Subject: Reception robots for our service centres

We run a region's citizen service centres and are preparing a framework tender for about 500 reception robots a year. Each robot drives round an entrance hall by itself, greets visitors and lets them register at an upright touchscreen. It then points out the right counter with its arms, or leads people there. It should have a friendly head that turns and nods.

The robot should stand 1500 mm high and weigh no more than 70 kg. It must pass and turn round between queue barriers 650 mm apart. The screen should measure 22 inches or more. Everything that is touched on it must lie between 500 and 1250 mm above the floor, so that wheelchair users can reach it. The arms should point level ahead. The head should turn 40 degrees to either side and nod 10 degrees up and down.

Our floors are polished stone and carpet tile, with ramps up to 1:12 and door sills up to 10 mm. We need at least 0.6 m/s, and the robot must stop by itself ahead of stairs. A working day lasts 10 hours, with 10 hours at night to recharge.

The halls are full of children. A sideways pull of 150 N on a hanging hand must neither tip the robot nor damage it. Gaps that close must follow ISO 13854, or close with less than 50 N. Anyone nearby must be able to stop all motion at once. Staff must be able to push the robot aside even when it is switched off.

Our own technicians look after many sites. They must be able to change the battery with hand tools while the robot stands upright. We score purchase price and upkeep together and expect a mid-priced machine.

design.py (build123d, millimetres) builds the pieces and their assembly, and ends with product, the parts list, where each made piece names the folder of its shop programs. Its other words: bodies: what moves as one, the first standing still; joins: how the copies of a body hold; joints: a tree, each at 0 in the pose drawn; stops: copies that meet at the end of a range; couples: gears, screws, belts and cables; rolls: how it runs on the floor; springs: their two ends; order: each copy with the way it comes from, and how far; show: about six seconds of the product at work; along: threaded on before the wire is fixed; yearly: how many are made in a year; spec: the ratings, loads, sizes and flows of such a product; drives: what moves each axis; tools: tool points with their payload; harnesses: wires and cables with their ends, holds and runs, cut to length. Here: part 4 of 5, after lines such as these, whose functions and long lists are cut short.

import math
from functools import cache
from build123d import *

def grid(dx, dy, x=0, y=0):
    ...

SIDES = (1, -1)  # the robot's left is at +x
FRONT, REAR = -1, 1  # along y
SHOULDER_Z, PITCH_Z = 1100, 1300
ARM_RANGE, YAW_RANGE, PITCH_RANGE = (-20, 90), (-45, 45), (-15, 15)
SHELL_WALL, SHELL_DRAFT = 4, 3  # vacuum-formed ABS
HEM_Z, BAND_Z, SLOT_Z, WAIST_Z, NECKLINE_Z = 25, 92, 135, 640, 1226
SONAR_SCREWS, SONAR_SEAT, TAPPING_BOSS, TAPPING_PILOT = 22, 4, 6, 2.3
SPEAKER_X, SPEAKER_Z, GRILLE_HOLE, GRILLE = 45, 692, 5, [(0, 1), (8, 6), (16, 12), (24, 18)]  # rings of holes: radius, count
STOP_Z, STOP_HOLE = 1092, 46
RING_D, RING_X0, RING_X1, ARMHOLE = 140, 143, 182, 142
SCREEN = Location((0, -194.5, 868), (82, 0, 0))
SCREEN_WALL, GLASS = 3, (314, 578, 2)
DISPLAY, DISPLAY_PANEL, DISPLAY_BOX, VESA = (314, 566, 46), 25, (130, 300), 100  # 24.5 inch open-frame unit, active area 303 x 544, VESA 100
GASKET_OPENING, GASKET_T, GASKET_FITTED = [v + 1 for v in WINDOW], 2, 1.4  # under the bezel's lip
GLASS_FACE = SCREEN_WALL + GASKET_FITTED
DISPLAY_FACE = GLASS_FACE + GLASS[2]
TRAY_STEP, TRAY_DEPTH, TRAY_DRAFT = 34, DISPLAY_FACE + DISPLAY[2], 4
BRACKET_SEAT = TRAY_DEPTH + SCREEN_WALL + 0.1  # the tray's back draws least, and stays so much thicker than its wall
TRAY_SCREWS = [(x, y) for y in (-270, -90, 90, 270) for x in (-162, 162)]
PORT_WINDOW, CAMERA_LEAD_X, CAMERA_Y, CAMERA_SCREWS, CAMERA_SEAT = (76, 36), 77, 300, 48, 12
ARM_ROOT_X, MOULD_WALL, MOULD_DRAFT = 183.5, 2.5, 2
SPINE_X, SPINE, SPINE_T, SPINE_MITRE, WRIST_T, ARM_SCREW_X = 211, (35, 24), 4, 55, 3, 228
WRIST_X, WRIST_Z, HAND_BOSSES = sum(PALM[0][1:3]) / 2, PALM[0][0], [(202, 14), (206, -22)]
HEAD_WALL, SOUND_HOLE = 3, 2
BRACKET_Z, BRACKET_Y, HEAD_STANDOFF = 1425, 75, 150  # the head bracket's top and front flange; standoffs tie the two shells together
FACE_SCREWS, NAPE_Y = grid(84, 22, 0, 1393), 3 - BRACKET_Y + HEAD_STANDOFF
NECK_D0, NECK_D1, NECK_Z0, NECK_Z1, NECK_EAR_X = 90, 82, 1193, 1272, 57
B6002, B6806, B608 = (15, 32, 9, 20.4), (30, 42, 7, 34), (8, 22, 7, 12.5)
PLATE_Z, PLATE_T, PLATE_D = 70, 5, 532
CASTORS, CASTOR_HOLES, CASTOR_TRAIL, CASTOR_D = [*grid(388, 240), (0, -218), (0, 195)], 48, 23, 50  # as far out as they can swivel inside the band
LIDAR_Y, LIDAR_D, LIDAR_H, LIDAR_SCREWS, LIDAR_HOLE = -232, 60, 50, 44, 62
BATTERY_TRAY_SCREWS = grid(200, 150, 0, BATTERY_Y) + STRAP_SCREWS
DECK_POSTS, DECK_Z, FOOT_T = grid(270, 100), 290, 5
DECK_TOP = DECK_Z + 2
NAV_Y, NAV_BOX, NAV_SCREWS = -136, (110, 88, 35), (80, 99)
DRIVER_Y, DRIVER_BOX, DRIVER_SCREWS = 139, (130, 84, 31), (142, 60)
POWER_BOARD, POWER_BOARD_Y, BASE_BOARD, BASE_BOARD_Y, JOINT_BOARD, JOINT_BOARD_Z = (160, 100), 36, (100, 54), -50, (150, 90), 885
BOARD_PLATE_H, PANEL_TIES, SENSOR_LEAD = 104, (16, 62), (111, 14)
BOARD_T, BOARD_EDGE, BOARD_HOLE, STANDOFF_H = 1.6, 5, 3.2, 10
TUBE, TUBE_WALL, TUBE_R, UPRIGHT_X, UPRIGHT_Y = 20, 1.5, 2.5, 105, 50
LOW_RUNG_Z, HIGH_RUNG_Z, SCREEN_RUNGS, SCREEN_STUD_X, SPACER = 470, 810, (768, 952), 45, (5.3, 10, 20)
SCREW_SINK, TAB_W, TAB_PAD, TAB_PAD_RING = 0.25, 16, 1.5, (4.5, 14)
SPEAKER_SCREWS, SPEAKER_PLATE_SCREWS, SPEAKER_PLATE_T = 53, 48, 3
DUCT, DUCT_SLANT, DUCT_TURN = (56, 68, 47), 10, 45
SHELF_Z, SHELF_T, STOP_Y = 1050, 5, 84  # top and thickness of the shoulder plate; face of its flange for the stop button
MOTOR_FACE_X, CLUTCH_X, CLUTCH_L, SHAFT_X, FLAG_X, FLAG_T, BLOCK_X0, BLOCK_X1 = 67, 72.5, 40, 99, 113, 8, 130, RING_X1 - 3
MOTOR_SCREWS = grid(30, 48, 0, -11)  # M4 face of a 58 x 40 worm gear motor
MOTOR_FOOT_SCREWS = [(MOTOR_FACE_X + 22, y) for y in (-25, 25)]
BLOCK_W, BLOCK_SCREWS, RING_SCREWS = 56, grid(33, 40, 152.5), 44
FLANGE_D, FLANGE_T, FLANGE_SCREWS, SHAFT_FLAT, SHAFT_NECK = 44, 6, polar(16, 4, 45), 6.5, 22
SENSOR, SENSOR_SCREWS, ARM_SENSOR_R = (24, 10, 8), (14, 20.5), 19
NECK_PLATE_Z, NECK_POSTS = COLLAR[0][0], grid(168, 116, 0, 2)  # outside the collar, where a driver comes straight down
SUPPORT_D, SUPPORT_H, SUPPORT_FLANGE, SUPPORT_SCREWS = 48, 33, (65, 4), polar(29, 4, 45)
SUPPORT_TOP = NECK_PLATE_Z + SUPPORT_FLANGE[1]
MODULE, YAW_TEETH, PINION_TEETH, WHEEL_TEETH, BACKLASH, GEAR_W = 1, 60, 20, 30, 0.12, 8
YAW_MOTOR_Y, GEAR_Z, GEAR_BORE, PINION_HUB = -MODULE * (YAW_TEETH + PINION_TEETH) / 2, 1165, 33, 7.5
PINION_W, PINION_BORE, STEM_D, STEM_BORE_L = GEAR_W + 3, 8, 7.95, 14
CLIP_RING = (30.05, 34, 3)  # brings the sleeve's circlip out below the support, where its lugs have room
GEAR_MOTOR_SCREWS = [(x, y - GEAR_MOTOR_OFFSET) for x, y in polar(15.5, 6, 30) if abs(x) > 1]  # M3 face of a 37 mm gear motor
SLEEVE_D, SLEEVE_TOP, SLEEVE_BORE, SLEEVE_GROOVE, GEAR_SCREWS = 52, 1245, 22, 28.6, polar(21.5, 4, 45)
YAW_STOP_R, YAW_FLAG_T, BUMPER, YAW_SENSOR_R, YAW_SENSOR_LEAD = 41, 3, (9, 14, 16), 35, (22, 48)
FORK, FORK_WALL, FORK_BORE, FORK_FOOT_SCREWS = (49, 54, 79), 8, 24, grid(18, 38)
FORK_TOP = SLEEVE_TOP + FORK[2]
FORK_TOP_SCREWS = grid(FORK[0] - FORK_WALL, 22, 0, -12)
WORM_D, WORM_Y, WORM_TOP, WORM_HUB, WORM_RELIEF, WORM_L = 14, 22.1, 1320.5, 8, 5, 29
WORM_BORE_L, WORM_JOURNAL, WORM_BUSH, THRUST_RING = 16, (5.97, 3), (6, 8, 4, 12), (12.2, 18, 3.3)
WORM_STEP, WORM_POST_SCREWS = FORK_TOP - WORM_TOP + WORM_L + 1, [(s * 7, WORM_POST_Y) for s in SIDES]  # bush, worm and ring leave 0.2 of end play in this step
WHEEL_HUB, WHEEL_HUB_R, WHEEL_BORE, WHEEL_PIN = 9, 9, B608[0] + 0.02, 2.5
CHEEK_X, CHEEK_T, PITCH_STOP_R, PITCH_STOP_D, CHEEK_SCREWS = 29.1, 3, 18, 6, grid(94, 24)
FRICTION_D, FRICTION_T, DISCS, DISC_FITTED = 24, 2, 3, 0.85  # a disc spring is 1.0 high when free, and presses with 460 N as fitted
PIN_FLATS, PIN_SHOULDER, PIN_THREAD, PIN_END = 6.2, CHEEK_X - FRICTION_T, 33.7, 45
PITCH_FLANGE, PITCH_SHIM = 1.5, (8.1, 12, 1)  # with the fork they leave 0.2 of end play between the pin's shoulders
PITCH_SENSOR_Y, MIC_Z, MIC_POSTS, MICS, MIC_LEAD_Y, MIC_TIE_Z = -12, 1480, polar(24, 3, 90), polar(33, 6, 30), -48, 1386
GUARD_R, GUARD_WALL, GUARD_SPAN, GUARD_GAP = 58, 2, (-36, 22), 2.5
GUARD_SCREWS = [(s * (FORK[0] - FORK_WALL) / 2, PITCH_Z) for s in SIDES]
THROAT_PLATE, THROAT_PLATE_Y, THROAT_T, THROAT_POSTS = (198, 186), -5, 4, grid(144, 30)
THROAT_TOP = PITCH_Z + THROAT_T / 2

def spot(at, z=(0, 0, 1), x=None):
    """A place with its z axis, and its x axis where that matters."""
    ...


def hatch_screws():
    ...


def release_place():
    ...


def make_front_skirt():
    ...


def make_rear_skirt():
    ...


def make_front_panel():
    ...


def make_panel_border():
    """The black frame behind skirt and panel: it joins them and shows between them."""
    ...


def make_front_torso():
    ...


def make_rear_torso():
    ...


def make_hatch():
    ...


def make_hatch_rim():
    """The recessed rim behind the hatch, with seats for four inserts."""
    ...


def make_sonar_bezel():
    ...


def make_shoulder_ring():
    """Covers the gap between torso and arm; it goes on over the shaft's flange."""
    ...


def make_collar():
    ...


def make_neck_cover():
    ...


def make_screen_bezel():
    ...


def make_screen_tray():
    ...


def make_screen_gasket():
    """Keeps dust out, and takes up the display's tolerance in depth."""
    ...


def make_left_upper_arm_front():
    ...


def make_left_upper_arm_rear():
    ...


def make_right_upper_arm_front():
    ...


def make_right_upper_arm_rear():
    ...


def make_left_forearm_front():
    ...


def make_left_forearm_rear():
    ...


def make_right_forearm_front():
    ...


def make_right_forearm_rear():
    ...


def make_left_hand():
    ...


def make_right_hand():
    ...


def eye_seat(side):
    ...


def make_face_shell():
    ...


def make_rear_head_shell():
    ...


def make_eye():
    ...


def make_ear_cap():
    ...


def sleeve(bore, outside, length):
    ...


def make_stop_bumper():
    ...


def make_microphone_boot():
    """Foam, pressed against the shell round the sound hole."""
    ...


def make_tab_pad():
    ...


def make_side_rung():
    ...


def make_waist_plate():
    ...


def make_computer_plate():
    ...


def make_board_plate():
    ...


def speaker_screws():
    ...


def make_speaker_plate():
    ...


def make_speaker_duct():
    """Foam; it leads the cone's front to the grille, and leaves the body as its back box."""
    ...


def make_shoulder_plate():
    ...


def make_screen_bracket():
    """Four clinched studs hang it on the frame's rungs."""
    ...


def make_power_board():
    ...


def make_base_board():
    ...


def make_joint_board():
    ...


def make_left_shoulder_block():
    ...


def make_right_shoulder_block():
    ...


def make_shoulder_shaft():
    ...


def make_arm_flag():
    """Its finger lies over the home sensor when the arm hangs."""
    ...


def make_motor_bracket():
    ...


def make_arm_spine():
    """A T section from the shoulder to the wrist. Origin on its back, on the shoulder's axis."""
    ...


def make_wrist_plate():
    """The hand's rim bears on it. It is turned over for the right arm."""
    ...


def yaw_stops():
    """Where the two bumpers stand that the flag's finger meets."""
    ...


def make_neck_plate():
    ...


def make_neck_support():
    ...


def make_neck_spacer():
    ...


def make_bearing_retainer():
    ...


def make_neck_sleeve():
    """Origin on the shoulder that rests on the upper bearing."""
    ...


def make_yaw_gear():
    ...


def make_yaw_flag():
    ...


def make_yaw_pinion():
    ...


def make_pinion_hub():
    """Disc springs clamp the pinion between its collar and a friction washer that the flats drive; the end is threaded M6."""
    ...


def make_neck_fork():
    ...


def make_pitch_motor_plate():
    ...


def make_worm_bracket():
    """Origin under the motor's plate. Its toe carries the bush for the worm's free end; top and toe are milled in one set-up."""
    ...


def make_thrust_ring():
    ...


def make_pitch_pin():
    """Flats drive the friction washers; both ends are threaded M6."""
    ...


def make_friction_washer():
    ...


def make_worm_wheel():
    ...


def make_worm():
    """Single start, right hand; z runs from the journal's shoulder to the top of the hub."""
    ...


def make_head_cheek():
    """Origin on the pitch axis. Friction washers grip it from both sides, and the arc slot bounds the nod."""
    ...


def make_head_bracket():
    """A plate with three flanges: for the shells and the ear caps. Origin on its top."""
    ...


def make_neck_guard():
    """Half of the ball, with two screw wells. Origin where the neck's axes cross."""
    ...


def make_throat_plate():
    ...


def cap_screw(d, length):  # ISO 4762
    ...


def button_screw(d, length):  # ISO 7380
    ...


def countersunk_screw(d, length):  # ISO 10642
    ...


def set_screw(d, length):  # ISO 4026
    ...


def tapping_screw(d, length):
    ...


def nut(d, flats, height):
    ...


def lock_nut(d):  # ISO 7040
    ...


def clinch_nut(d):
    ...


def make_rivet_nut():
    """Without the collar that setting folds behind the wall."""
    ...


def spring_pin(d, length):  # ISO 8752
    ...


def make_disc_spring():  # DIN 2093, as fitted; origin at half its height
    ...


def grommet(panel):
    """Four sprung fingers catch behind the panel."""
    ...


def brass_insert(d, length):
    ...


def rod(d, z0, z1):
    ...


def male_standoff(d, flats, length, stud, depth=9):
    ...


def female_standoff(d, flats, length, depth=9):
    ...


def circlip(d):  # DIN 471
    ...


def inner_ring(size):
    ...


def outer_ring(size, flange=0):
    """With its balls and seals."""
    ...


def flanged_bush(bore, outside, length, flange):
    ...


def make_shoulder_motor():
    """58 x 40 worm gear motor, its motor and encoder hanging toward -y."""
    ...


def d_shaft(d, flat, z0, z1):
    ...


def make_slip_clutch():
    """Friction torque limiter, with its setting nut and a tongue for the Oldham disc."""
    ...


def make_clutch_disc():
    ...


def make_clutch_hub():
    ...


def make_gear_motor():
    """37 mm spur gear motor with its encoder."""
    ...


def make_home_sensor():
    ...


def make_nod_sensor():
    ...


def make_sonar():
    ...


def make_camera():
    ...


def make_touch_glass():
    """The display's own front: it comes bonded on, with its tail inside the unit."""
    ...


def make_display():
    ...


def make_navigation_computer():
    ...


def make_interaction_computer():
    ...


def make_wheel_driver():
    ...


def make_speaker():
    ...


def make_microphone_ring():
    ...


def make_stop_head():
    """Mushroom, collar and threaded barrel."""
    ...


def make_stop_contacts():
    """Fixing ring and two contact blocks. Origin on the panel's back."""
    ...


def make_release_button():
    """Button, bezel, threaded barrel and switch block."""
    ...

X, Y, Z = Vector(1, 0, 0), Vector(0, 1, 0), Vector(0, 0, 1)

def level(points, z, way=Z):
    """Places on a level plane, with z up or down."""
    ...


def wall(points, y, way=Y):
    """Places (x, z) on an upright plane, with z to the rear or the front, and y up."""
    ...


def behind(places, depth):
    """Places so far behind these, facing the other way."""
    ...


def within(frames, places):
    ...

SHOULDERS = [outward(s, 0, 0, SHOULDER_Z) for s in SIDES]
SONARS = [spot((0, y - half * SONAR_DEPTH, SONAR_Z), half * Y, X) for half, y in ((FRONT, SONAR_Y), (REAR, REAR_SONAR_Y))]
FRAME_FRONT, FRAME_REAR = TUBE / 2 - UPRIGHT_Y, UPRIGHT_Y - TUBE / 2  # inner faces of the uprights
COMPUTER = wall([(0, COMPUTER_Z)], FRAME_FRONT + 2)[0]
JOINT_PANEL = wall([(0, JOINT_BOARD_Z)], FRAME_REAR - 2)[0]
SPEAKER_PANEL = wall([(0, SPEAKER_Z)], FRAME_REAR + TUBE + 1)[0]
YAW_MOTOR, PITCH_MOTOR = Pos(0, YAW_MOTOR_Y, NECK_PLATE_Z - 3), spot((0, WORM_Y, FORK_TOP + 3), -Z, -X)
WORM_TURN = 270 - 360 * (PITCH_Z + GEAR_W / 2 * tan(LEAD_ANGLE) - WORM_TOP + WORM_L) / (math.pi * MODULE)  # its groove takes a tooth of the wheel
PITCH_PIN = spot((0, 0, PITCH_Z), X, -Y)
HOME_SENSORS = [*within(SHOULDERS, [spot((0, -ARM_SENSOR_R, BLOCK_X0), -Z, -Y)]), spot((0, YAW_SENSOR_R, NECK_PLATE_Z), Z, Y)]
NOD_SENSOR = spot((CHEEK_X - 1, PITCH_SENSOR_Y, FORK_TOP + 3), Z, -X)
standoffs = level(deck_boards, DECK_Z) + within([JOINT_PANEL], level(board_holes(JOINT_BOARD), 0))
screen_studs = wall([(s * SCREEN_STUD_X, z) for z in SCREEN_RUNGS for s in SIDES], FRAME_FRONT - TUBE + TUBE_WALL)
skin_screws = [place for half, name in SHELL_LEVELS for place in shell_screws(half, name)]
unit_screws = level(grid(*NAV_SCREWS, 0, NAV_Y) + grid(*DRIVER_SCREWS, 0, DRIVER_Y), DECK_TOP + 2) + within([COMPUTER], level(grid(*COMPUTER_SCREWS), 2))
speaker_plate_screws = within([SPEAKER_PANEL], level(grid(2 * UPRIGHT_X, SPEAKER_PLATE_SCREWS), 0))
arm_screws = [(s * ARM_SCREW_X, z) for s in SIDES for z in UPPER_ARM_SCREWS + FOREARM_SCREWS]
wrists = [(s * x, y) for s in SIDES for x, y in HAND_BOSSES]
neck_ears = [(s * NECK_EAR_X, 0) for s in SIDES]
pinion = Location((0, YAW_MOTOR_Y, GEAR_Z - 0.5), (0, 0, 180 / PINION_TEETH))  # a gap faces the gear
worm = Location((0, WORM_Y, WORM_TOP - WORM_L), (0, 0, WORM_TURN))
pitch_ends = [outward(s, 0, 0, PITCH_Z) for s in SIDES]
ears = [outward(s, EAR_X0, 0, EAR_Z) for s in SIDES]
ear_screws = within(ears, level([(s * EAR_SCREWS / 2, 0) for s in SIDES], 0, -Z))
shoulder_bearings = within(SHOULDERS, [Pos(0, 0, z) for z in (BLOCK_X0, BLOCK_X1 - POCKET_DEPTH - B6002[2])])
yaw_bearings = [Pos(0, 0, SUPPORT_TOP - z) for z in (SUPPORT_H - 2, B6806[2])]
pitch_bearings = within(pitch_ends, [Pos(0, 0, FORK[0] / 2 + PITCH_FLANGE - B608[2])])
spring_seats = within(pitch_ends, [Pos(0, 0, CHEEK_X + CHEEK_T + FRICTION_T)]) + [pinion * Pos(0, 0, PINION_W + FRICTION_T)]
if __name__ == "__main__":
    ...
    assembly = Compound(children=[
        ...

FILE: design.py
        *[spot((s * UPRIGHT_X, FRAME_FRONT, z), Y, Z) * make_side_rung() for z in (LOW_RUNG_Z, HIGH_RUNG_Z) for s in SIDES],  # Side rung
        Pos(0, 0, WAIST_Z - 1) * make_waist_plate(),  # Waist plate-1
        COMPUTER * Pos(0, 0, -2) * make_computer_plate(),  # Computer plate-1
        JOINT_PANEL * make_board_plate(),  # Board plate-1
        Pos(0, 0, SHELF_Z - SHELF_T) * make_shoulder_plate(),  # Shoulder plate-1
        *[Pos(s * SENSOR_LEAD[0], SENSOR_LEAD[1], SHELF_Z) * grommet(SHELF_T) for s in SIDES],  # Shoulder grommet
        *[p * sleeve(3, 4.2, STANDOFF_H) for p in standoffs],  # Board standoff
        Pos(0, POWER_BOARD_Y, DECK_Z + STANDOFF_H) * make_power_board(),  # Power board-1
        Pos(0, BASE_BOARD_Y, DECK_Z + STANDOFF_H) * make_base_board(),  # Base board-1
        JOINT_PANEL * Pos(0, 0, STANDOFF_H) * make_joint_board(),  # Joint board-1
        *[p * Pos(0, 0, STANDOFF_H + BOARD_T) * button_screw(3, 6) for p in standoffs],  # Board screw
        Pos(0, NAV_Y, DECK_TOP) * make_navigation_computer(),  # Navigation computer-1
        Pos(0, DRIVER_Y, DECK_TOP) * make_wheel_driver(),  # Wheel driver-1
        COMPUTER * make_interaction_computer(),  # Interaction computer-1
        *[p * clinch_nut(4) for p in behind(unit_screws, 4)],  # Unit nut
        *[p * cap_screw(4, 8) for p in unit_screws],  # Unit screw
        *[p * Pos(0, 0, -1) * make_rivet_nut() for p in speaker_plate_screws],  # Rivet nut
        SPEAKER_PANEL * make_speaker_plate(),  # Speaker plate-1
        *[SPEAKER_PANEL * Pos(s * SPEAKER_X, 0, SPEAKER_PLATE_T) * make_speaker() for s in SIDES],  # Speaker
        *[SPEAKER_PANEL * p * button_screw(3, 6) for p in level(speaker_screws(), SPEAKER_PLATE_T + 1)],  # Speaker screw
        *[SPEAKER_PANEL * Location((s * SPEAKER_X, 0, SPEAKER_PLATE_T + 3), (0, 0, -90 - s * DUCT_TURN)) * make_speaker_duct() for s in SIDES],  # Speaker duct
        *[p * Pos(0, 0, SPEAKER_PLATE_T) * button_screw(4, 16) for p in speaker_plate_screws],  # Speaker plate screw
        wall([(0, STOP_Z)], STOP_Y)[0] * make_stop_head(),  # Stop button-1
        wall([(0, STOP_Z)], STOP_Y - SHELF_T)[0] * make_stop_contacts(),  # Stop contacts-1
        SHOULDERS[0] * Pos(0, 0, BLOCK_X0) * make_left_shoulder_block(),  # Left shoulder block-1

        SHOULDERS[1] * Pos(0, 0, BLOCK_X0) * make_right_shoulder_block(),  # Right shoulder block-1
        *[p * cap_screw(5, 14) for p in level([(s * x, y) for s in SIDES for x, y in BLOCK_SCREWS], SHELF_Z - SHELF_T, -Z)],  # Shoulder block screw
        *[p * outer_ring(B6002) for p in shoulder_bearings],  # Shoulder bearing outer
        *[p * inner_ring(B6002) for p in shoulder_bearings],  # Shoulder bearing inner
        *[p * Pos(0, 0, RING_X0) * make_shoulder_ring() for p in SHOULDERS],  # Shoulder ring
        *[p * button_screw(4, 10) for p in within(SHOULDERS, level(grid(RING_SCREWS, RING_SCREWS), RING_X1))],  # Ring screw
        *[p * make_shoulder_shaft() for p in SHOULDERS],  # Shoulder shaft
        *[p * Pos(0, 0, BLOCK_X0 - 1.05) * circlip(B6002[0]) for p in SHOULDERS],  # Shoulder circlip
        *[p * Pos(0, 0, FLAG_X) * make_arm_flag() for p in SHOULDERS],  # Arm flag
        *[p * Pos(0, 0, CLUTCH_X) * make_slip_clutch() for p in SHOULDERS],  # Slip clutch
        *[p * Pos(0, 0, CLUTCH_X) * make_clutch_disc() for p in SHOULDERS],  # Clutch disc
        *[p * Pos(0, 0, CLUTCH_X) * make_clutch_hub() for p in SHOULDERS],  # Clutch hub
        *[p * spot((0, flat + 8, z), Y) * set_screw(4, 8) for p in SHOULDERS for flat, z in ((SHAFT_FLAT, FLAG_X + FLAG_T / 2), (SHAFT_FLAT, CLUTCH_X + CLUTCH_L - 6), (3, CLUTCH_X + 5.5))],  # Shoulder set screw
        *[p * Pos(0, 0, MOTOR_FACE_X) * make_motor_bracket() for p in SHOULDERS],  # Motor bracket
        *[p * Pos(0, 0, MOTOR_FACE_X) * make_shoulder_motor() for p in SHOULDERS],  # Shoulder motor
        *[p * Pos(0, 0, MOTOR_FACE_X) * d_shaft(8, 7, -33, 15) for p in SHOULDERS],  # Shoulder motor shaft
        *[p * button_screw(4, 8) for p in within(SHOULDERS, level(MOTOR_SCREWS, MOTOR_FACE_X + 3))],  # Shoulder motor screw
        *[p * cap_screw(5, 8) for p in level([(s * x, y) for s in SIDES for x, y in MOTOR_FOOT_SCREWS], SHELF_Z + 3)],  # Motor bracket screw
        *[p * make_home_sensor() for p in HOME_SENSORS],  # Home sensor
        NOD_SENSOR * make_nod_sensor(),  # Nod sensor-1
        *[p * cap_screw(2, 12) for p in within([*HOME_SENSORS, NOD_SENSOR], [Pos(r, 0, SENSOR[2]) for r in SENSOR_SCREWS])],  # Sensor screw
        *[spot((s * SPINE_X, 0, SHOULDER_Z), Z, s * X) * make_arm_spine() for s in SIDES],  # Arm spine
        *[spot((s * WRIST_X, 0, WRIST_Z + WRIST_T / 2), s * Z, s * X) * make_wrist_plate() for s in SIDES],  # Wrist plate
        *[p * button_screw(4, 10) for p in within(SHOULDERS, level(FLANGE_SCREWS, SPINE_X + SPINE_T))],  # Spine screw
        Pos() * make_left_upper_arm_front(),  # Left upper arm front-1
        Pos() * make_left_upper_arm_rear(),  # Left upper arm rear-1
        Pos() * make_left_forearm_front(),  # Left forearm front-1
        Pos() * make_left_forearm_rear(),  # Left forearm rear-1
        Pos() * make_left_hand(),  # Left hand-1
        Pos() * make_right_upper_arm_front(),  # Right upper arm front-1
        Pos() * make_right_upper_arm_rear(),  # Right upper arm rear-1
        Pos() * make_right_forearm_front(),  # Right forearm front-1
        Pos() * make_right_forearm_rear(),  # Right forearm rear-1
        Pos() * make_right_hand(),  # Right hand-1
        *[p * brass_insert(4, 6) for p in wall(arm_screws, -SPINE_T / 2)],  # Arm insert
        *[p * cap_screw(4, 12) for p in wall(arm_screws, SPINE_T / 2 + MOULD_WALL)],  # Arm screw
        *[p * brass_insert(4, 6) for p in level(wrists, WRIST_Z)],  # Hand insert
        *[p * cap_screw(4, 10) for p in level(wrists, WRIST_Z + WRIST_T)],  # Hand screw
        *[p * male_standoff(6, 10, NECK_PLATE_Z - 3 - SHELF_Z, 10, 12) for p in level(NECK_POSTS, SHELF_Z)],  # Neck post
        *[p * cap_screw(6, 12) for p in level(NECK_POSTS, NECK_PLATE_Z)],  # Neck post screw
        Pos(0, 0, NECK_PLATE_Z - 3) * make_neck_plate(),  # Neck plate-1
        Pos(0, 0, SUPPORT_TOP) * make_neck_support(),  # Neck support-1
        *[p * outer_ring(B6806) for p in yaw_bearings],  # Yaw bearing outer
        *[p * inner_ring(B6806) for p in yaw_bearings],  # Yaw bearing inner
        yaw_bearings[0] * Pos(0, 0, B6806[2]) * make_neck_spacer(),  # Neck spacer-1
        Pos(0, 0, SUPPORT_TOP) * make_bearing_retainer(),  # Bearing retainer-1
        *[p * button_screw(3, 10) for p in level(SUPPORT_SCREWS, SUPPORT_TOP + 2)],  # Support screw
        Pos(0, 0, SUPPORT_TOP) * make_neck_sleeve(),  # Neck sleeve-1
        yaw_bearings[0] * Pos(0, 0, -CLIP_RING[2]) * sleeve(*CLIP_RING),  # Clip ring-1
        yaw_bearings[0] * Location((0, 0, -CLIP_RING[2] - 1.55), (0, 0, 180)) * circlip(B6806[0]),  # Neck circlip-1
        Pos(0, 0, GEAR_Z) * make_yaw_gear(),  # Yaw gear-1
        Pos(0, 0, GEAR_Z - YAW_FLAG_T) * make_yaw_flag(),  # Yaw flag-1
        *[p * button_screw(3, 16) for p in level(GEAR_SCREWS, GEAR_Z - YAW_FLAG_T, -Z)],  # Gear screw
        *[p * sleeve(*SPACER) for p in level(yaw_stops(), NECK_PLATE_Z)],  # Yaw stop post
        *[p * make_stop_bumper() for p in level(yaw_stops(), NECK_PLATE_Z + 2)],  # Stop bumper
        *[p * cap_screw(5, 30) for p in level(yaw_stops(), NECK_PLATE_Z + SPACER[2])],  # Yaw stop screw
        *[p * lock_nut(5) for p in level(yaw_stops(), NECK_PLATE_Z - 3, -Z)],  # Yaw stop nut
        YAW_MOTOR * make_gear_motor(),  # Yaw motor-1
        YAW_MOTOR * Rot(0, 0, 180 + 180 / PINION_TEETH) * d_shaft(6, 5.5, -5.9, 21),  # Yaw motor shaft-1
        *[p * button_screw(3, 6) for p in within([YAW_MOTOR, PITCH_MOTOR], level(GEAR_MOTOR_SCREWS, 3))],  # Gear motor screw
        pinion * make_pinion_hub(),  # Pinion hub-1
        pinion * make_yaw_pinion(),  # Yaw pinion-1
        pinion * spot((0, -7.5, -PINION_HUB / 2), -Y) * set_screw(3, 5),  # Neck set screw-1
        Pos() * make_collar(),  # Collar-1
        Pos(0, 0, NECK_Z0) * make_neck_cover(),  # Neck cover-1
        *[p * brass_insert(4, 6) for p in level(neck_ears, NECK_Z0 + MOULD_WALL, -Z)],  # Collar insert
        *[p * male_standoff(4, 7, NECK_Z0 - NECK_PLATE_Z, 8) for p in level(neck_ears, NECK_Z0, -Z)],  # Collar standoff
        *[p * button_screw(4, 10) for p in level(neck_ears, NECK_PLATE_Z - 3, -Z)],  # Collar screw
        Pos(0, 0, SLEEVE_TOP) * make_neck_fork(),  # Neck fork-1
        *[p * cap_screw(4, 16) for p in level(FORK_FOOT_SCREWS, SLEEVE_TOP + FORK_WALL)],  # Fork screw
        *[p * outer_ring(B608, PITCH_FLANGE) for p in pitch_bearings],  # Pitch bearing outer
        *[p * inner_ring(B608) for p in pitch_bearings],  # Pitch bearing inner
        *[p * Pos(0, 0, B608[2]) * sleeve(*PITCH_SHIM) for p in pitch_bearings],  # Pitch shim
        *[p * Location((0, -PITCH_STOP_R, FORK[0] / 2 + 8), (0, 0, 90)) * spring_pin(PITCH_STOP_D, 16) for p in pitch_ends],  # Pitch stop pin
        PITCH_PIN * make_pitch_pin(),  # Pitch pin-1
        PITCH_PIN * Pos(0, 0, -GEAR_W / 2) * make_worm_wheel(),  # Worm wheel-1
        PITCH_PIN * spot((8, 0, (GEAR_W + WHEEL_HUB) / 2), X, Z) * spring_pin(WHEEL_PIN, 16),  # Wheel pin-1
        Pos(0, 0, FORK_TOP) * make_pitch_motor_plate(),  # Pitch motor plate-1
        Pos(0, 0, FORK_TOP) * make_worm_bracket(),  # Worm bracket-1
        *[p * cap_screw(4, 12) for p in level(WORM_POST_SCREWS, FORK_TOP + 3)],  # Worm bracket screw
        worm * Pos(0, 0, -1) * flanged_bush(*WORM_BUSH),  # Worm bush-1
        Pos(0, WORM_Y, FORK_TOP - THRUST_RING[2]) * make_thrust_ring(),  # Thrust ring-1
        *[p * cap_screw(3, 10) for p in level(FORK_TOP_SCREWS, FORK_TOP + 3)],  # Motor plate screw
        PITCH_MOTOR * make_gear_motor(),  # Pitch motor-1
        PITCH_MOTOR * Rot(0, 0, 180 - WORM_TURN) * d_shaft(6, 5.5, -5.9, 21),  # Pitch motor shaft-1
        worm * make_worm(),  # Worm-1
        worm * spot((0, -7.5, WORM_L - WORM_HUB / 2), -Y) * set_screw(3, 5),  # Neck set screw-2
        *[spot((0, 0, PITCH_Z), Z, s * X) * make_head_cheek() for s in SIDES],  # Head cheek
        *[p * make_friction_washer() for p in within(pitch_ends, [Pos(0, 0, x) for x in (PIN_SHOULDER, CHEEK_X + CHEEK_T)]) + [pinion * Pos(0, 0, PINION_W)]],  # Friction washer
        *[p * spot((0, 0, (k + 0.5) * DISC_FITTED), (-1) ** k * Z) * make_disc_spring() for p in spring_seats for k in range(DISCS)],  # Disc spring
        *[p * Pos(0, 0, DISCS * DISC_FITTED) * lock_nut(6) for p in spring_seats[:2]],  # Pitch nut
        spring_seats[2] * Pos(0, 0, DISCS * DISC_FITTED) * lock_nut(6),  # Pinion nut-1
        *[spot((0, 0, PITCH_Z), Z, half * X) * make_neck_guard() for half in (FRONT, REAR)],  # Neck guard
        *[p * cap_screw(3, 8) for half in (FRONT, REAR) for p in wall(GUARD_SCREWS, half * (FORK[1] / 2 + GUARD_WALL), half * Y)],  # Guard screw
        Pos(0, 0, BRACKET_Z) * make_head_bracket(),  # Head bracket-1
        *[p * clinch_nut(4) for p in level(CHEEK_SCREWS, BRACKET_Z - 3 - CHEEK_T, -Z)],  # Cheek nut
        *[p * cap_screw(4, 10) for p in level(CHEEK_SCREWS, BRACKET_Z)],  # Head bracket screw
        *[p * female_standoff(4, 7, BRACKET_Z - 3 - THROAT_TOP) for p in level(THROAT_POSTS, THROAT_TOP)],  # Throat standoff
        Pos(0, 0, THROAT_TOP - THROAT_T) * make_throat_plate(),  # Throat plate-1
        *[p * button_screw(4, 10) for p in level(THROAT_POSTS, BRACKET_Z) + level(THROAT_POSTS, THROAT_TOP - THROAT_T, -Z)],  # Throat screw
        *[p * clinch_nut(3) for p in level(MIC_POSTS, BRACKET_Z - 3, -Z)],  # Microphone nut
        *[p * male_standoff(3, 5.5, MIC_Z - BRACKET_Z, 6) for p in level(MIC_POSTS, BRACKET_Z)],  # Microphone standoff
        Pos(0, 0, MIC_Z) * make_microphone_ring(),  # Microphone ring-1
        *[spot((x, y, MIC_Z + BOARD_T), Z, (-x, -y, 0)) * make_microphone_boot() for x, y in MICS],  # Microphone boot
        *[p * button_screw(3, 6) for p in level(MIC_POSTS, MIC_Z + BOARD_T)],  # Microphone screw
        *[p * make_ear_cap() for p in ears],  # Ear cap
        *[p * brass_insert(4, 6) for p in ear_screws],  # Ear insert
        *[p * Pos(0, 0, 3) * cap_screw(4, 10) for p in ear_screws],  # Ear screw
        Pos() * make_face_shell(),  # Face shell-1
        *[eye_seat(s).location * make_eye() for s in SIDES],  # Eye
        *[p * brass_insert(4, 6) for p in wall(FACE_SCREWS, -BRACKET_Y)],  # Face insert
        *[p * male_standoff(4, 7, HEAD_STANDOFF, 8) for p in wall(FACE_SCREWS, 3 - BRACKET_Y)],  # Head standoff
        Pos() * make_rear_head_shell(),  # Rear head shell-1
        *[p * cap_screw(4, 10) for p in wall(FACE_SCREWS, NAPE_Y + HEAD_WALL)],  # Rear head screw
        Pos() * make_front_skirt(),  # Front skirt-1
        Pos() * make_panel_border(),  # Panel border-1
        Pos() * make_front_panel(),  # Front panel-1
        *[p * make_sonar_bezel() for p in SONARS],  # Sonar bezel
        *[p * make_sonar() for p in SONARS],  # Sonar
        *[p * tapping_screw(2.9, 9.5) for p in within(SONARS, level([(0, s * SONAR_SCREWS / 2) for s in SIDES], SONAR_SEAT - BOARD_T, -Z))],  # Sonar screw
        Pos() * make_rear_skirt(),  # Rear skirt-1
        Pos() * make_front_torso(),  # Front torso-1
        Pos() * make_rear_torso(),  # Rear torso-1
        release_place() * make_release_button(),  # Release button-1
        release_place() * Pos(0, 0, -SHELL_WALL - 3.15) * nut(16, 19, 3),  # Button nut-1
        *[p * Pos(0, 0, SCREW_SINK - SHELL_WALL - TAB_PAD) * make_tab_pad() for p in skin_screws],  # Tab pad
        *[p * clinch_nut(4) for p in behind(skin_screws[:12], SHELL_WALL - SCREW_SINK + TAB_PAD + 2)],  # Tab nut
        *[p * countersunk_screw(4, 10) for p in skin_screws],  # Shell screw
        Pos() * make_hatch_rim(),  # Hatch rim-1
        *[p * Pos(0, 0, -SHELL_WALL) * brass_insert(4, 4) for p in hatch_screws()],  # Hatch insert
        Pos() * make_hatch(),  # Hatch-1
        *[p * countersunk_screw(4, 8) for p in hatch_screws()],  # Hatch screw
        SCREEN * make_screen_bezel(),  # Screen bezel-1
        SCREEN * Pos(0, 0, -SCREEN_WALL - GASKET_T) * make_screen_gasket(),  # Screen gasket-1
        SCREEN * Pos(0, 0, -GLASS_FACE) * make_touch_glass(),  # Touch glass-1
        SCREEN * Pos(0, 0, -DISPLAY_FACE) * make_display(),  # Display-1
        SCREEN * Pos(0, CAMERA_Y, -CAMERA_SEAT) * make_camera(),  # Camera-1
        *[SCREEN * p * tapping_screw(2.9, 9.5) for p in level([(s * CAMERA_SCREWS / 2, CAMERA_Y) for s in SIDES], -CAMERA_SEAT - BOARD_T, -Z)],  # Camera screw
        SCREEN * make_screen_tray(),  # Screen tray-1
        *[SCREEN * p * brass_insert(3, 4) for p in level(TRAY_SCREWS, -TRAY_STEP, -Z)],  # Bezel insert
        *[SCREEN * p * button_screw(3, 8) for p in level(TRAY_SCREWS, -TRAY_STEP - SCREEN_WALL, -Z)],  # Tray screw
        Pos() * make_screen_bracket(),  # Screen bracket-1
        *[SCREEN * p * cap_screw(4, 12) for p in level(grid(VESA, VESA), -BRACKET_SEAT - 3, -Z)],  # Display screw
        *[p * Pos(0, 0, -TUBE_WALL - 3) * rod(5, 0, 35) for p in screen_studs],  # Screen stud
        *[p * sleeve(*SPACER) for p in screen_studs],  # Crush sleeve
        *[p * Pos(0, 0, SPACER[2]) * lock_nut(5) for p in screen_studs],  # Screen nut
    ])


# ---- Product

WHITE, BLACK, POWDER = "white plastic", "black plastic", "dark grey paint"
STEEL, SHEET, ALUMINIUM, TURNING = "mild steel S235", "steel DC01", "aluminium 6061-T6", "free-cutting steel 11SMnPb30"
STRONG_SHEET = "structural steel S355"  # its cold-forming grade, S355MC
HANDED = ("Left", "Right")
CLUTCH_PARTS = ("Slip clutch", "Clutch disc", "Clutch hub")
ARM_SHELLS = ("upper arm front", "upper arm rear", "forearm front", "forearm rear", "hand")


def made(material, finish, *names):
    return {name: {"folder": name.lower().replace(" ", "_"), "material": material, "finish": finish} for name in names}


def standard(size, *names):
    return {name: {"bought": size} for name in names}


def unit(name, material, finish, grams, threads=(), **more):
    return {"bought": name, "material": material, "finish": finish, "grams": grams, **({"threads": list(threads)} if threads else {}), **more}


def thread(d, start, end, male=False, pitch=None):
    return {"male": male, "d": d, "pitch": pitch or {3: 0.5, 4: 0.7, 6: 1}[d], "from": start, "to": end}


def tapped(d, points, z0, z1):
    return [thread(d, [x, y, z0], [x, y, z1]) for x, y in points]


def some(name, count=1, lot=0):
    """The names of count copies; lot 1 gives the next so many."""
    return [f"{name}-{lot * count + k + 1}" for k in range(count)]


def each(lot, *names):
    """The copies of one side, or of one unit: a name, or (name, count)."""
    return [copy for name in names for copy in (some(name, 1, lot) if isinstance(name, str) else some(*name, lot))]


def joined(how, copies, to):
    return [[copy, to, how] for copy in copies]


def put(copies, way=None, travel=40):
    step = {"put": [copies] if isinstance(copies, str) else copies}
    return step if way is None else {**step, "path": way} if isinstance(way, list) else {**step, "from": way, "travel": travel}


def built(name, steps, way, travel=40):
    """A group that is built on the bench, and the step that fits it."""
    return [{"group": name, "steps": steps}, put("@" + name, way, travel)]


HUB = "brushless hub motor 5.5 inch with encoder and spring-applied 3 N m brake, 24 V 100 W, 4 N m rated, 10 N m peak"
CLUTCH = "friction slip clutch with Oldham coupling 32 x 40, bores 8 and 15, 0.8 mm offset, set to 6 N m"
SWITCH = "flat inductive proximity switch 24 x 10 x 8, NPN, 5 to 24 V, 3 mm"
CASTOR = "light plate castor, 70 high, quiet 50 mm wheel, 40 kg"
TOUCH_DISPLAY = "24.5 inch open-frame touch display with bonded capacitive glass and USB touch controller, 12 V 22 W"
WORM_MOTOR = "worm gear motor 24 V 10 rpm, 3.5 N m, 58 x 40, shaft 8 mm, encoder"
SLOW_MOTOR, FAST_MOTOR = "gear motor 37 mm, 24 V, 35 rpm, 0.7 N m, encoder", "gear motor 37 mm, 24 V, 200 rpm, 0.18 N m, encoder"
YAW_BEARING, PITCH_BEARING = "ball bearing 6806-2RS, 30 x 42 x 7", "flanged ball bearing F608-2Z, 8 x 22 x 7"

PIECES = {
    **made("ABS", WHITE, "Front base cover", "Rear base cover", "Front skirt", "Rear skirt", "Front panel", "Front torso", "Rear torso", "Hatch", "Hatch rim",
           "Sonar bezel", "Window bezel", "Screen bezel", "Screen tray", "Neck cover", "Neck guard", "Throat plate", "Face shell", "Rear head shell",
           *[f"{hand} {shell}" for hand in HANDED for shell in ARM_SHELLS]),
    **made("ABS", BLACK, "Panel border", "Collar", "Shoulder ring", "Ear cap"),
    **made("ABS", "#6a6a6a plastic", "Slot liner"),
    **made("PC", "#141418 plastic", "Toe window"),
    **made("acrylic", "#103c68 plastic", "Eye"),
    **made(STEEL, POWDER, "Base plate", "Frame foot", "Front upright", "Rear upright", "Cross rung", "Side rung"),
    **made(SHEET, POWDER, "Waist plate", "Computer plate", "Board plate", "Service bracket"),
    **made(STRONG_SHEET, POWDER, "Shoulder plate"),
    **made(STRONG_SHEET, "zinc steel", "Pitch motor plate"),
    **made(SHEET, "zinc steel", "Deck", "Battery tray", "Battery strap", "Speaker plate", "Screen bracket", "Motor bracket", "Neck plate",
           "Bearing retainer", "Yaw flag", "Lidar plate", "Head cheek", "Drop bracket"),
    **made(STEEL, "zinc steel", "Axle cap", "Arm flag"),
    **made(TURNING, "zinc steel", "Spring post"),
    **made("steel C45", "blackened steel", "Pivot pin", "Pitch pin", "Worm", "Pinion hub"),
    **made("alloy steel 42CrMo4", "blackened steel", "Shoulder shaft"),
    **made(ALUMINIUM, "aluminium", "Axle beam", "Swing arm", "Wheel carrier", "Pivot block", "Deck post", "Left shoulder block", "Right shoulder block", "Arm spine",
           "Neck support", "Neck spacer", "Neck sleeve", "Neck fork", "Worm bracket"),
    **made("aluminium 5052-H32", "aluminium", "Wrist plate", "Head bracket"),
    **made("acetal (POM)", WHITE, "Yaw gear", "Thrust ring"),
    **made("acetal (POM)", BLACK, "Contact block"),
    **made("brass C360", "brass", "Yaw pinion"),
    **made("phosphor bronze", "bronze", "Worm wheel", "Friction washer"),
    **made("copper", "nickel", "Charging contact"),
    **made("spring steel", "blackened steel", "Wheel spring"),
    **made("rubber NR", "black rubber", "Travel buffer", "Stop bumper"),
    **made("rubber EPDM", "black rubber", "Tab pad", "Battery pad"),
    **made("foam", "black rubber", "Screen gasket", "Microphone boot", "Speaker duct"),
    **made("FR4", "green", "Power board", "Base board", "Joint board"),
    "Hub stator": unit(HUB, "steel", "steel", 1650),
    "Hub rotor": unit(HUB, "aluminium", "black paint", 1100),
    "Hub tyre": unit(HUB, "rubber", "black rubber", 270),
    "Castor plate": unit(CASTOR, "zinc steel", "zinc steel", 86),
    "Castor fork": unit(CASTOR, "zinc steel", "zinc steel", 93),
    "Castor wheel": unit(CASTOR, "rubber", "grey", 33),
    "Shoulder motor": unit(WORM_MOTOR, "zinc alloy", "zinc alloy", 400, tapped(4, MOTOR_SCREWS, 0, -6)),
    "Shoulder motor shaft": unit(WORM_MOTOR, "steel", "steel", 19),
    "Yaw motor": unit(SLOW_MOTOR, "steel", "zinc steel", 175, tapped(3, GEAR_MOTOR_SCREWS, 0, -3.6)),
    "Yaw motor shaft": unit(SLOW_MOTOR, "steel", "steel", 7),
    "Pitch motor": unit(FAST_MOTOR, "steel", "zinc steel", 165, tapped(3, GEAR_MOTOR_SCREWS, 0, -3.6)),
    "Pitch motor shaft": unit(FAST_MOTOR, "steel", "steel", 7),
    "Slip clutch": unit(CLUTCH, "steel", "blackened steel", 95, [thread(4, [0, 14, CLUTCH_L - 6], [0, 7.5, CLUTCH_L - 6])]),
    "Clutch disc": unit(CLUTCH, "acetal (POM)", BLACK, 7),
    "Clutch hub": unit(CLUTCH, "steel", "blackened steel", 45, [thread(4, [0, 12, 5.5], [0, 4, 5.5])]),
    "Home sensor": unit(SWITCH + ", top sensing", "PBT", "#d9a400 plastic", 6),
    "Nod sensor": unit(SWITCH + ", front sensing", "PBT", "#d9a400 plastic", 6),
    "Battery": unit("LiFePO4 battery pack 25.6 V 40 Ah with protection board, thermistor and 15 A fuse", "ABS", "#24508c plastic", 9000),
    "Lidar": unit("2D lidar 905 nm, 20 m, USB 5 V 2 W", "PC", BLACK, 190, tapped(3, grid(LIDAR_SCREWS, LIDAR_SCREWS), 0, 7)),
    "Dock receiver": unit("infrared docking receiver, 5 V 0.1 W", "ABS", BLACK, 15),
    "Toe sensor": unit("wide-angle infrared obstacle sensor, 0.6 m, 5 V 0.15 W", "ABS", BLACK, 15),
    "Drop sensor": unit("narrow-beam infrared range switch, set between 0.1 and 0.8 m, 20 ms, 5 V 0.15 W", "ABS", BLACK, 5),
    "Rear drop sensor": unit("infrared cliff sensor, 5 V 0.1 W", "ABS", BLACK, 14),
    "Sonar": unit("ultrasonic range module 40 kHz, 5 V 0.1 W", "FR4", BLACK, 16),
    "Camera": unit("USB camera module 8 MP, 5 V 1 W", "FR4", BLACK, 6),
    "Microphone ring": unit("USB ring array of six microphones, 5 V 0.5 W", "FR4", "green plastic", 24),
    "Speaker": unit("2.5 inch voice loudspeaker, square frame, 4 ohm 5 W", "steel", "black paint", 150),
    "Touch glass": unit(TOUCH_DISPLAY, "glass", "clear", 900),
    "Display": unit(TOUCH_DISPLAY, "steel", "black paint", 5900, tapped(4, grid(VESA, VESA), -DISPLAY[2], 8 - DISPLAY[2])),
    "Navigation computer": unit("fanless navigation computer with inertial sensor, 12 V 10 W", "aluminium", "black paint", 380),
    "Interaction computer": unit("fanless Android computer with audio amplifier, 12 V 15 W", "aluminium", "black paint", 450),
    "Wheel driver": unit("two-channel hub motor servo driver, 24 V, 2 x 10 A, RS-485, two high-side brake outputs", "aluminium", "black paint", 420),
    "Stop button": unit("emergency stop button 22 mm, 40 mm head, twist release", "PA6", "#c81e1e plastic", 35, [thread(22, [0, 0, 0], [0, 0, -14], True, 1.5)]),
    "Stop contacts": unit("fixing ring and 2 NC contact blocks for a 22 mm emergency stop button, 10 A", "PA6", "dark grey plastic", 35, [thread(22, [0, 0, 0], [0, 0, -12], pitch=1.5)]),
    "Main switch": unit("rectangular rocker switch 31 x 25, cut-out 28.5 x 22, 1-pole, 20 A", "PA6", BLACK, 14),
    "Charge socket": unit("charger inlet GX16-2, 7 A", "zinc alloy", "nickel", 10, [thread(16, [0, 0, 0], [0, 0, -9], True, 1)]),
    "Release button": unit("panel push button 16 mm, momentary, flush, 3 A", "stainless steel", "steel", 16, [thread(16, [0, 0, 0], [0, 0, -15], True, 1)]),
    **dict.fromkeys(("Socket nut", "Button nut"), unit("panel nut M16 x 1", "brass", "nickel", 3, [thread(16, [0, 0, 0], [0, 0, 3], pitch=1)])),
    "Pivot bush": unit("flanged plain bush 10 x 12 x 10, flange 18, plastic", "PA6", "dark grey plastic", 0.8),
    "Worm bush": unit("flanged plain bush 6 x 8 x 4, flange 12, plastic", "PA6", "dark grey plastic", 0.22),
    "Rivet nut": unit("blind rivet nut M4, flat head, sheet 0.5-3, steel", "zinc steel", "zinc steel", 1.38, tapped(4, [(0, 0)], -5.5, -10)),
    "Grommet": unit("nylon snap bushing for a 20 mm hole, bore 17, 3 mm panel", "PA6", BLACK, 1.1, flexible=True),
    "Shoulder grommet": unit("nylon snap bushing for a 20 mm hole, bore 17, 5 mm panel", "PA6", BLACK, 1.3, flexible=True),
    "Wheel pin": unit("slotted spring pin ISO 8752 2.5 x 16, heavy duty, 4.38 kN", "spring steel", "blackened steel", 0.37),
    "Pitch stop pin": unit("slotted spring pin ISO 8752 6 x 16, heavy duty, 26.04 kN", "spring steel", "blackened steel", 2.1),
    "Disc spring": unit("disc spring 12.5 x 6.2 x 0.7, 1.0 high when free, 460 N at 0.85", "spring steel", "blackened steel", 0.51),
    "Cover standoff": unit("hexagon standoff M4 x 14, male and female", "brass", "nickel", 5, [thread(4, [0, 0, 0], [0, 0, -6], True), thread(4, [0, 0, 14], [0, 0, 5])]),
    "Collar standoff": unit("hexagon standoff M4 x 40, male and female", "brass", "nickel", 14, [thread(4, [0, 0, 0], [0, 0, -8], True), thread(4, [0, 0, 40], [0, 0, 31])]),
    "Microphone standoff": unit("hexagon standoff M3 x 55, male and female", "brass", "nickel", 12, [thread(3, [0, 0, 0], [0, 0, -6], True), thread(3, [0, 0, 55], [0, 0, 46])]),
    "Head standoff": unit("hexagon standoff M4 x 150, male and female", "aluminium", "aluminium", 17, [thread(4, [0, 0, 0], [0, 0, -8], True), thread(4, [0, 0, 150], [0, 0, 141])]),
    "Throat standoff": unit("hexagon standoff M4 x 120, female at both ends", "aluminium", "aluminium", 13, [thread(4, [0, 0, 0], [0, 0, 9]), thread(4, [0, 0, 120], [0, 0, 111])]),
    "Neck post": unit("hexagon standoff M6 x 100, male and female", "steel", "zinc steel", 68, [thread(6, [0, 0, 0], [0, 0, -10], True), thread(6, [0, 0, 100], [0, 0, 88])]),
    "Shoulder circlip": unit("external circlip DIN 471 15 x 1", "spring steel", "blackened steel", 0.8),
    "Neck circlip": unit("external circlip DIN 471 30 x 1.5", "spring steel", "blackened steel", 3.5),
    **dict.fromkeys(("Crush sleeve", "Yaw stop post"), unit("spacer sleeve 5.3 x 10 x 20", "steel", "zinc steel", 9)),
    "Pitch shim": unit("spacer ring 8 x 12 x 1", "steel", "steel", 0.5),
    "Clip ring": unit("bearing spacer ring 30 x 34 x 3", "steel", "steel", 4.7),
    "Yaw bearing outer": unit(YAW_BEARING, "steel", "steel", 16),
    "Yaw bearing inner": unit(YAW_BEARING, "steel", "steel", 10),
    "Pitch bearing outer": unit(PITCH_BEARING, "steel", "steel", 9),
    "Pitch bearing inner": unit(PITCH_BEARING, "steel", "steel", 4),
    **standard("BEARING 6002", "Shoulder bearing outer", "Shoulder bearing inner"),
    **standard("DIN6799 8", "Pivot clip"),
    **standard("STANDOFF M3x10", "Board standoff"),
    **standard("STANDOFF M5x18", "Tray standoff"),
    **standard("CLINCH M3", "Microphone nut"),
    **standard("CLINCH M4", "Tab nut", "Unit nut", "Cheek nut"),
    **standard("STUD M5x35", "Screen stud"),
    **standard("ISO4032 M4", "Contact nut"),
    **standard("ISO7040 M5", "Screen nut", "Yaw stop nut"),
    **standard("ISO7040 M6", "Pitch nut", "Pinion nut"),
    # Screws of the chassis and the drives that have no lock nut are fitted with medium thread locker
    **standard("ISO4017 M4x35", "Contact screw"),
    **standard("ISO4762 M2x12", "Sensor screw"),
    **standard("ISO4762 M3x8", "Lidar screw", "Rim sensor screw", "Guard screw"),
    **standard("ISO4762 M3x10", "Motor plate screw"),
    **standard("ISO4762 M4x8", "Unit screw", "Lidar plate screw", "Drop bracket screw"),
    **standard("ISO4762 M4x10", "Hand screw", "Ear screw", "Head bracket screw", "Rear head screw"),
    **standard("ISO4762 M4x12", "Arm screw", "Display screw", "Worm bracket screw"),
    **standard("ISO4762 M4x16", "Fork screw", "Spring post screw"),
    **standard("ISO4762 M5x8", "Motor bracket screw"),
    **standard("ISO4762 M5x14", "Pivot screw", "Shoulder block screw"),
    **standard("ISO4762 M5x30", "Contact block screw", "Yaw stop screw"),
    **standard("ISO4762 M6x12", "Neck post screw"),
    **standard("ISO4762 M6x25", "Beam screw"),
    **standard("ISO4762 M6x35", "Axle screw"),
    **standard("ISO4762 M8x20", "Post bolt"),
    **standard("ISO7380 M3x6", "Board screw", "Speaker screw", "Gear motor screw", "Microphone screw", "Drop sensor screw"),
    **standard("ISO7380 M3x8", "Tray screw"),
    **standard("ISO7380 M3x10", "Support screw"),
    **standard("ISO7380 M3x16", "Gear screw"),
    **standard("ISO7380 M4x8", "Shoulder motor screw"),
    **standard("ISO7380 M4x10", "Cover screw", "Ring screw", "Collar screw", "Spine screw", "Throat screw"),
    **standard("ISO7380 M4x16", "Speaker plate screw"),
    **standard("ISO7380 M5x8", "Castor screw"),
    **standard("ISO7380 M5x12", "Battery tray screw", "Strap screw"),
    **standard("ISO10642 M4x8", "Hatch screw"),
    **standard("ISO10642 M4x10", "Shell screw", "Nose screw"),
    **standard("ISO4026 M3x5", "Neck set screw"),
    **standard("ISO4026 M4x8", "Shoulder set screw"),
    **standard("TAPPING 2.9x9.5", "Sonar screw", "Camera screw"),
    **standard("INSERT M3x4", "Bezel insert"),
    **standard("INSERT M4x4", "Hatch insert"),
    **standard("INSERT M4x6", "Arm insert", "Hand insert", "Collar insert", "Ear insert", "Face insert"),
}

BODIES = {
    "chassis": ["Base plate-1"],
    "neck": each(0, "Neck sleeve", ("Yaw bearing inner", 2), "Neck circlip", "Yaw gear", "Yaw flag", ("Gear screw", 4), "Neck fork", ("Fork screw", 4), ("Pitch bearing outer", 2),
                 ("Pitch stop pin", 2), "Pitch motor plate", "Worm bush", "Thrust ring", ("Motor plate screw", 4), "Pitch motor",
                 "Worm bracket", ("Worm bracket screw", 2), ("Neck guard", 2), ("Guard screw", 4))
    + some("Gear motor screw", 4, 1) + ["Nod sensor-1"] + some("Sensor screw", 2, 3),
    "yaw pinion": ["Yaw motor shaft-1", "Pinion hub-1", "Neck set screw-1", "Yaw pinion-1", "Friction washer-5", *some("Disc spring", DISCS, 2), "Pinion nut-1"],
    "worm": ["Pitch motor shaft-1", "Worm-1", "Neck set screw-2"],
    "head": each(0, "Pitch pin", ("Pitch bearing inner", 2), ("Pitch shim", 2), "Worm wheel", "Wheel pin", ("Head cheek", 2), ("Friction washer", 4), ("Disc spring", 2 * DISCS),
                 ("Pitch nut", 2), ("Cheek nut", 4), "Head bracket", ("Head bracket screw", 4), ("Microphone nut", 3), ("Microphone standoff", 3), "Microphone ring",
                 ("Microphone screw", 3), ("Ear cap", 2), ("Ear insert", 4), ("Ear screw", 4), "Face shell", ("Eye", 2), ("Face insert", 4), ("Head standoff", 4),
                 ("Microphone boot", len(MICS)), "Rear head shell", ("Rear head screw", 4), ("Throat standoff", 4), "Throat plate", ("Throat screw", 8)) + ["Grommet-2"],
}
JOINTS = [
    {"name": "neck yaw", "type": "hinge", "on": "chassis", "moves": "neck", "at": [0, 0, SUPPORT_TOP], "axis": Z, "range": YAW_RANGE},
    {"name": "neck pitch", "type": "hinge", "on": "neck", "moves": "head", "at": [0, 0, PITCH_Z], "axis": X, "range": PITCH_RANGE},
    {"name": "yaw pinion", "type": "hinge", "on": "chassis", "moves": "yaw pinion", "at": YAW_MOTOR.position, "axis": Z},
    {"name": "worm", "type": "hinge", "on": "neck", "moves": "worm", "at": PITCH_MOTOR.position, "axis": Z},
]
DRIVES = [
    {"joint": "neck yaw", "by": ["Yaw motor-1", "Yaw motor shaft-1"], "rated": 1.8, "peak": 3, "speed": 60, "brake": False},
    {"joint": "neck pitch", "by": ["Pitch motor-1", "Pitch motor shaft-1"], "rated": 2, "peak": 3, "speed": 30, "brake": False},  # the worm locks itself
]
UPRIGHT_COPIES = some("Front upright", 2) + some("Rear upright", 2)
JOINS = [
    *[[tube, other, "weld"] for k, tube in enumerate(UPRIGHT_COPIES)  # MIG
      for other in (f"Frame foot-{2 - k % 2}", f"Cross rung-{1 + k // 2}", f"Side rung-{2 - k % 2}", f"Side rung-{4 - k % 2}", "Waist plate-1", "Shoulder plate-1",
                    *(("Cross rung-3", "Cross rung-4", "Computer plate-1") if k < 2 else ("Board plate-1",)))],
    ["Service bracket-1", "Cross rung-2", "weld"],
    # Self-clinching parts
    *joined("press", some("Tray standoff", len(BATTERY_TRAY_SCREWS)), "Battery tray-1"),
    *joined("press", each(0, ("Board standoff", 8), ("Tab nut", 4), ("Unit nut", 8)), "Deck-1"), *joined("press", some("Board standoff", 4, 2), "Board plate-1"),
    *joined("press", some("Tab nut", 12)[4:], "Waist plate-1"), *joined("press", some("Unit nut", 4, 2), "Computer plate-1"), *joined("press", some("Screen stud", 4), "Screen bracket-1"),
    *joined("press", some("Microphone nut", 3), "Head bracket-1"), *[[f"Cheek nut-{k + 1}", f"Head cheek-{2 - k % 2}", "press"] for k in range(4)],
    *joined("press", ["Rivet nut-1", "Rivet nut-3"], "Rear upright-2"), *joined("press", ["Rivet nut-2", "Rivet nut-4"], "Rear upright-1"),  # set with a pulling tool
    # Brass inserts, here and in arms and ears, are knurled and melted in
    *joined("press", some("Hatch insert", 4), "Hatch rim-1"), *joined("press", some("Bezel insert", 8), "Screen bezel-1"),
    *joined("press", some("Collar insert", 2), "Collar-1"), *joined("press", some("Face insert", 4), "Face shell-1"),
    # Pads and foam are stuck on with double-sided tape
    *[[pad, f"{plate}-1", "glue"] for k, plate in enumerate(("Deck", "Waist plate", "Waist plate", "Shoulder plate")) for pad in some("Tab pad", 4, k)],
    ["Battery pad-1", "Battery strap-1", "glue"], ["Screen gasket-1", "Screen bezel-1", "glue"], *[[f"Travel buffer-{k + 3}", f"Axle beam-{k + 1}", "glue"] for k in range(2)],
    *joined("glue", some("Microphone boot", len(MICS)), "Microphone ring-1"), *[[*each(k, "Speaker duct", "Speaker"), "glue"] for k in range(2)],
    # Methacrylate adhesive
    *joined("glue", ["Front base cover-1", "Toe window-1"], "Window bezel-1"), *joined("glue", ["Front skirt-1", "Front panel-1"], "Panel border-1"),
    ["Sonar bezel-1", "Front panel-1", "glue"], ["Sonar bezel-2", "Rear skirt-1", "glue"],
    ["Hatch rim-1", "Rear torso-1", "glue"], *joined("glue", some("Eye", 2), "Face shell-1"),
    # Bearing seats are N7 in fork and shoulder blocks. That of the neck support (K7) is drawn at its nominal size
    *joined("press", some("Yaw bearing outer", 2), "Neck support-1"), *joined("press", some("Pitch bearing outer", 2), "Neck fork-1"),
    # Retaining compound, so that no press force crosses the balls
    *joined("glue", some("Yaw bearing inner", 2), "Neck sleeve-1"), *[join for k in range(2) for join in joined("glue", some("Shoulder bearing inner", 2, k), f"Shoulder shaft-{k + 1}")],
    # Spring pins and plain bushes are sold oversize, and drawn as fitted
    *joined("press", some("Pitch stop pin", 2), "Neck fork-1"), ["Wheel pin-1", "Worm wheel-1", "press"], ["Wheel pin-1", "Pitch pin-1", "press"],
    ["Worm bush-1", "Worm bracket-1", "press"],
    *[[*each(k, "Stop bumper", "Yaw stop post"), "press"] for k in range(2)],
    ["Main switch-1", "Service bracket-1", "snap"], ["Neck circlip-1", "Neck sleeve-1", "snap"],
    *[[ring, f"{plate}-1", "snap"] for ring, plate in zip(some("Grommet", 2), ("Neck plate", "Head bracket"))],
]
STOPS, SPRINGS = [], []

for k, (x, y) in enumerate(CASTORS):
    fork, wheel = f"castor fork {k + 1}", f"castor wheel {k + 1}"
    BODIES.update({fork: each(k, "Castor fork"), wheel: each(k, "Castor wheel")})
    JOINTS += [{"name": f"castor swivel {k + 1}", "type": "hinge", "on": "chassis", "moves": fork, "at": [x, y, PLATE_Z], "axis": Z},
               {"name": wheel, "type": "hinge", "on": fork, "moves": wheel, "at": [x, y + CASTOR_TRAIL, CASTOR_D / 2], "axis": X}]
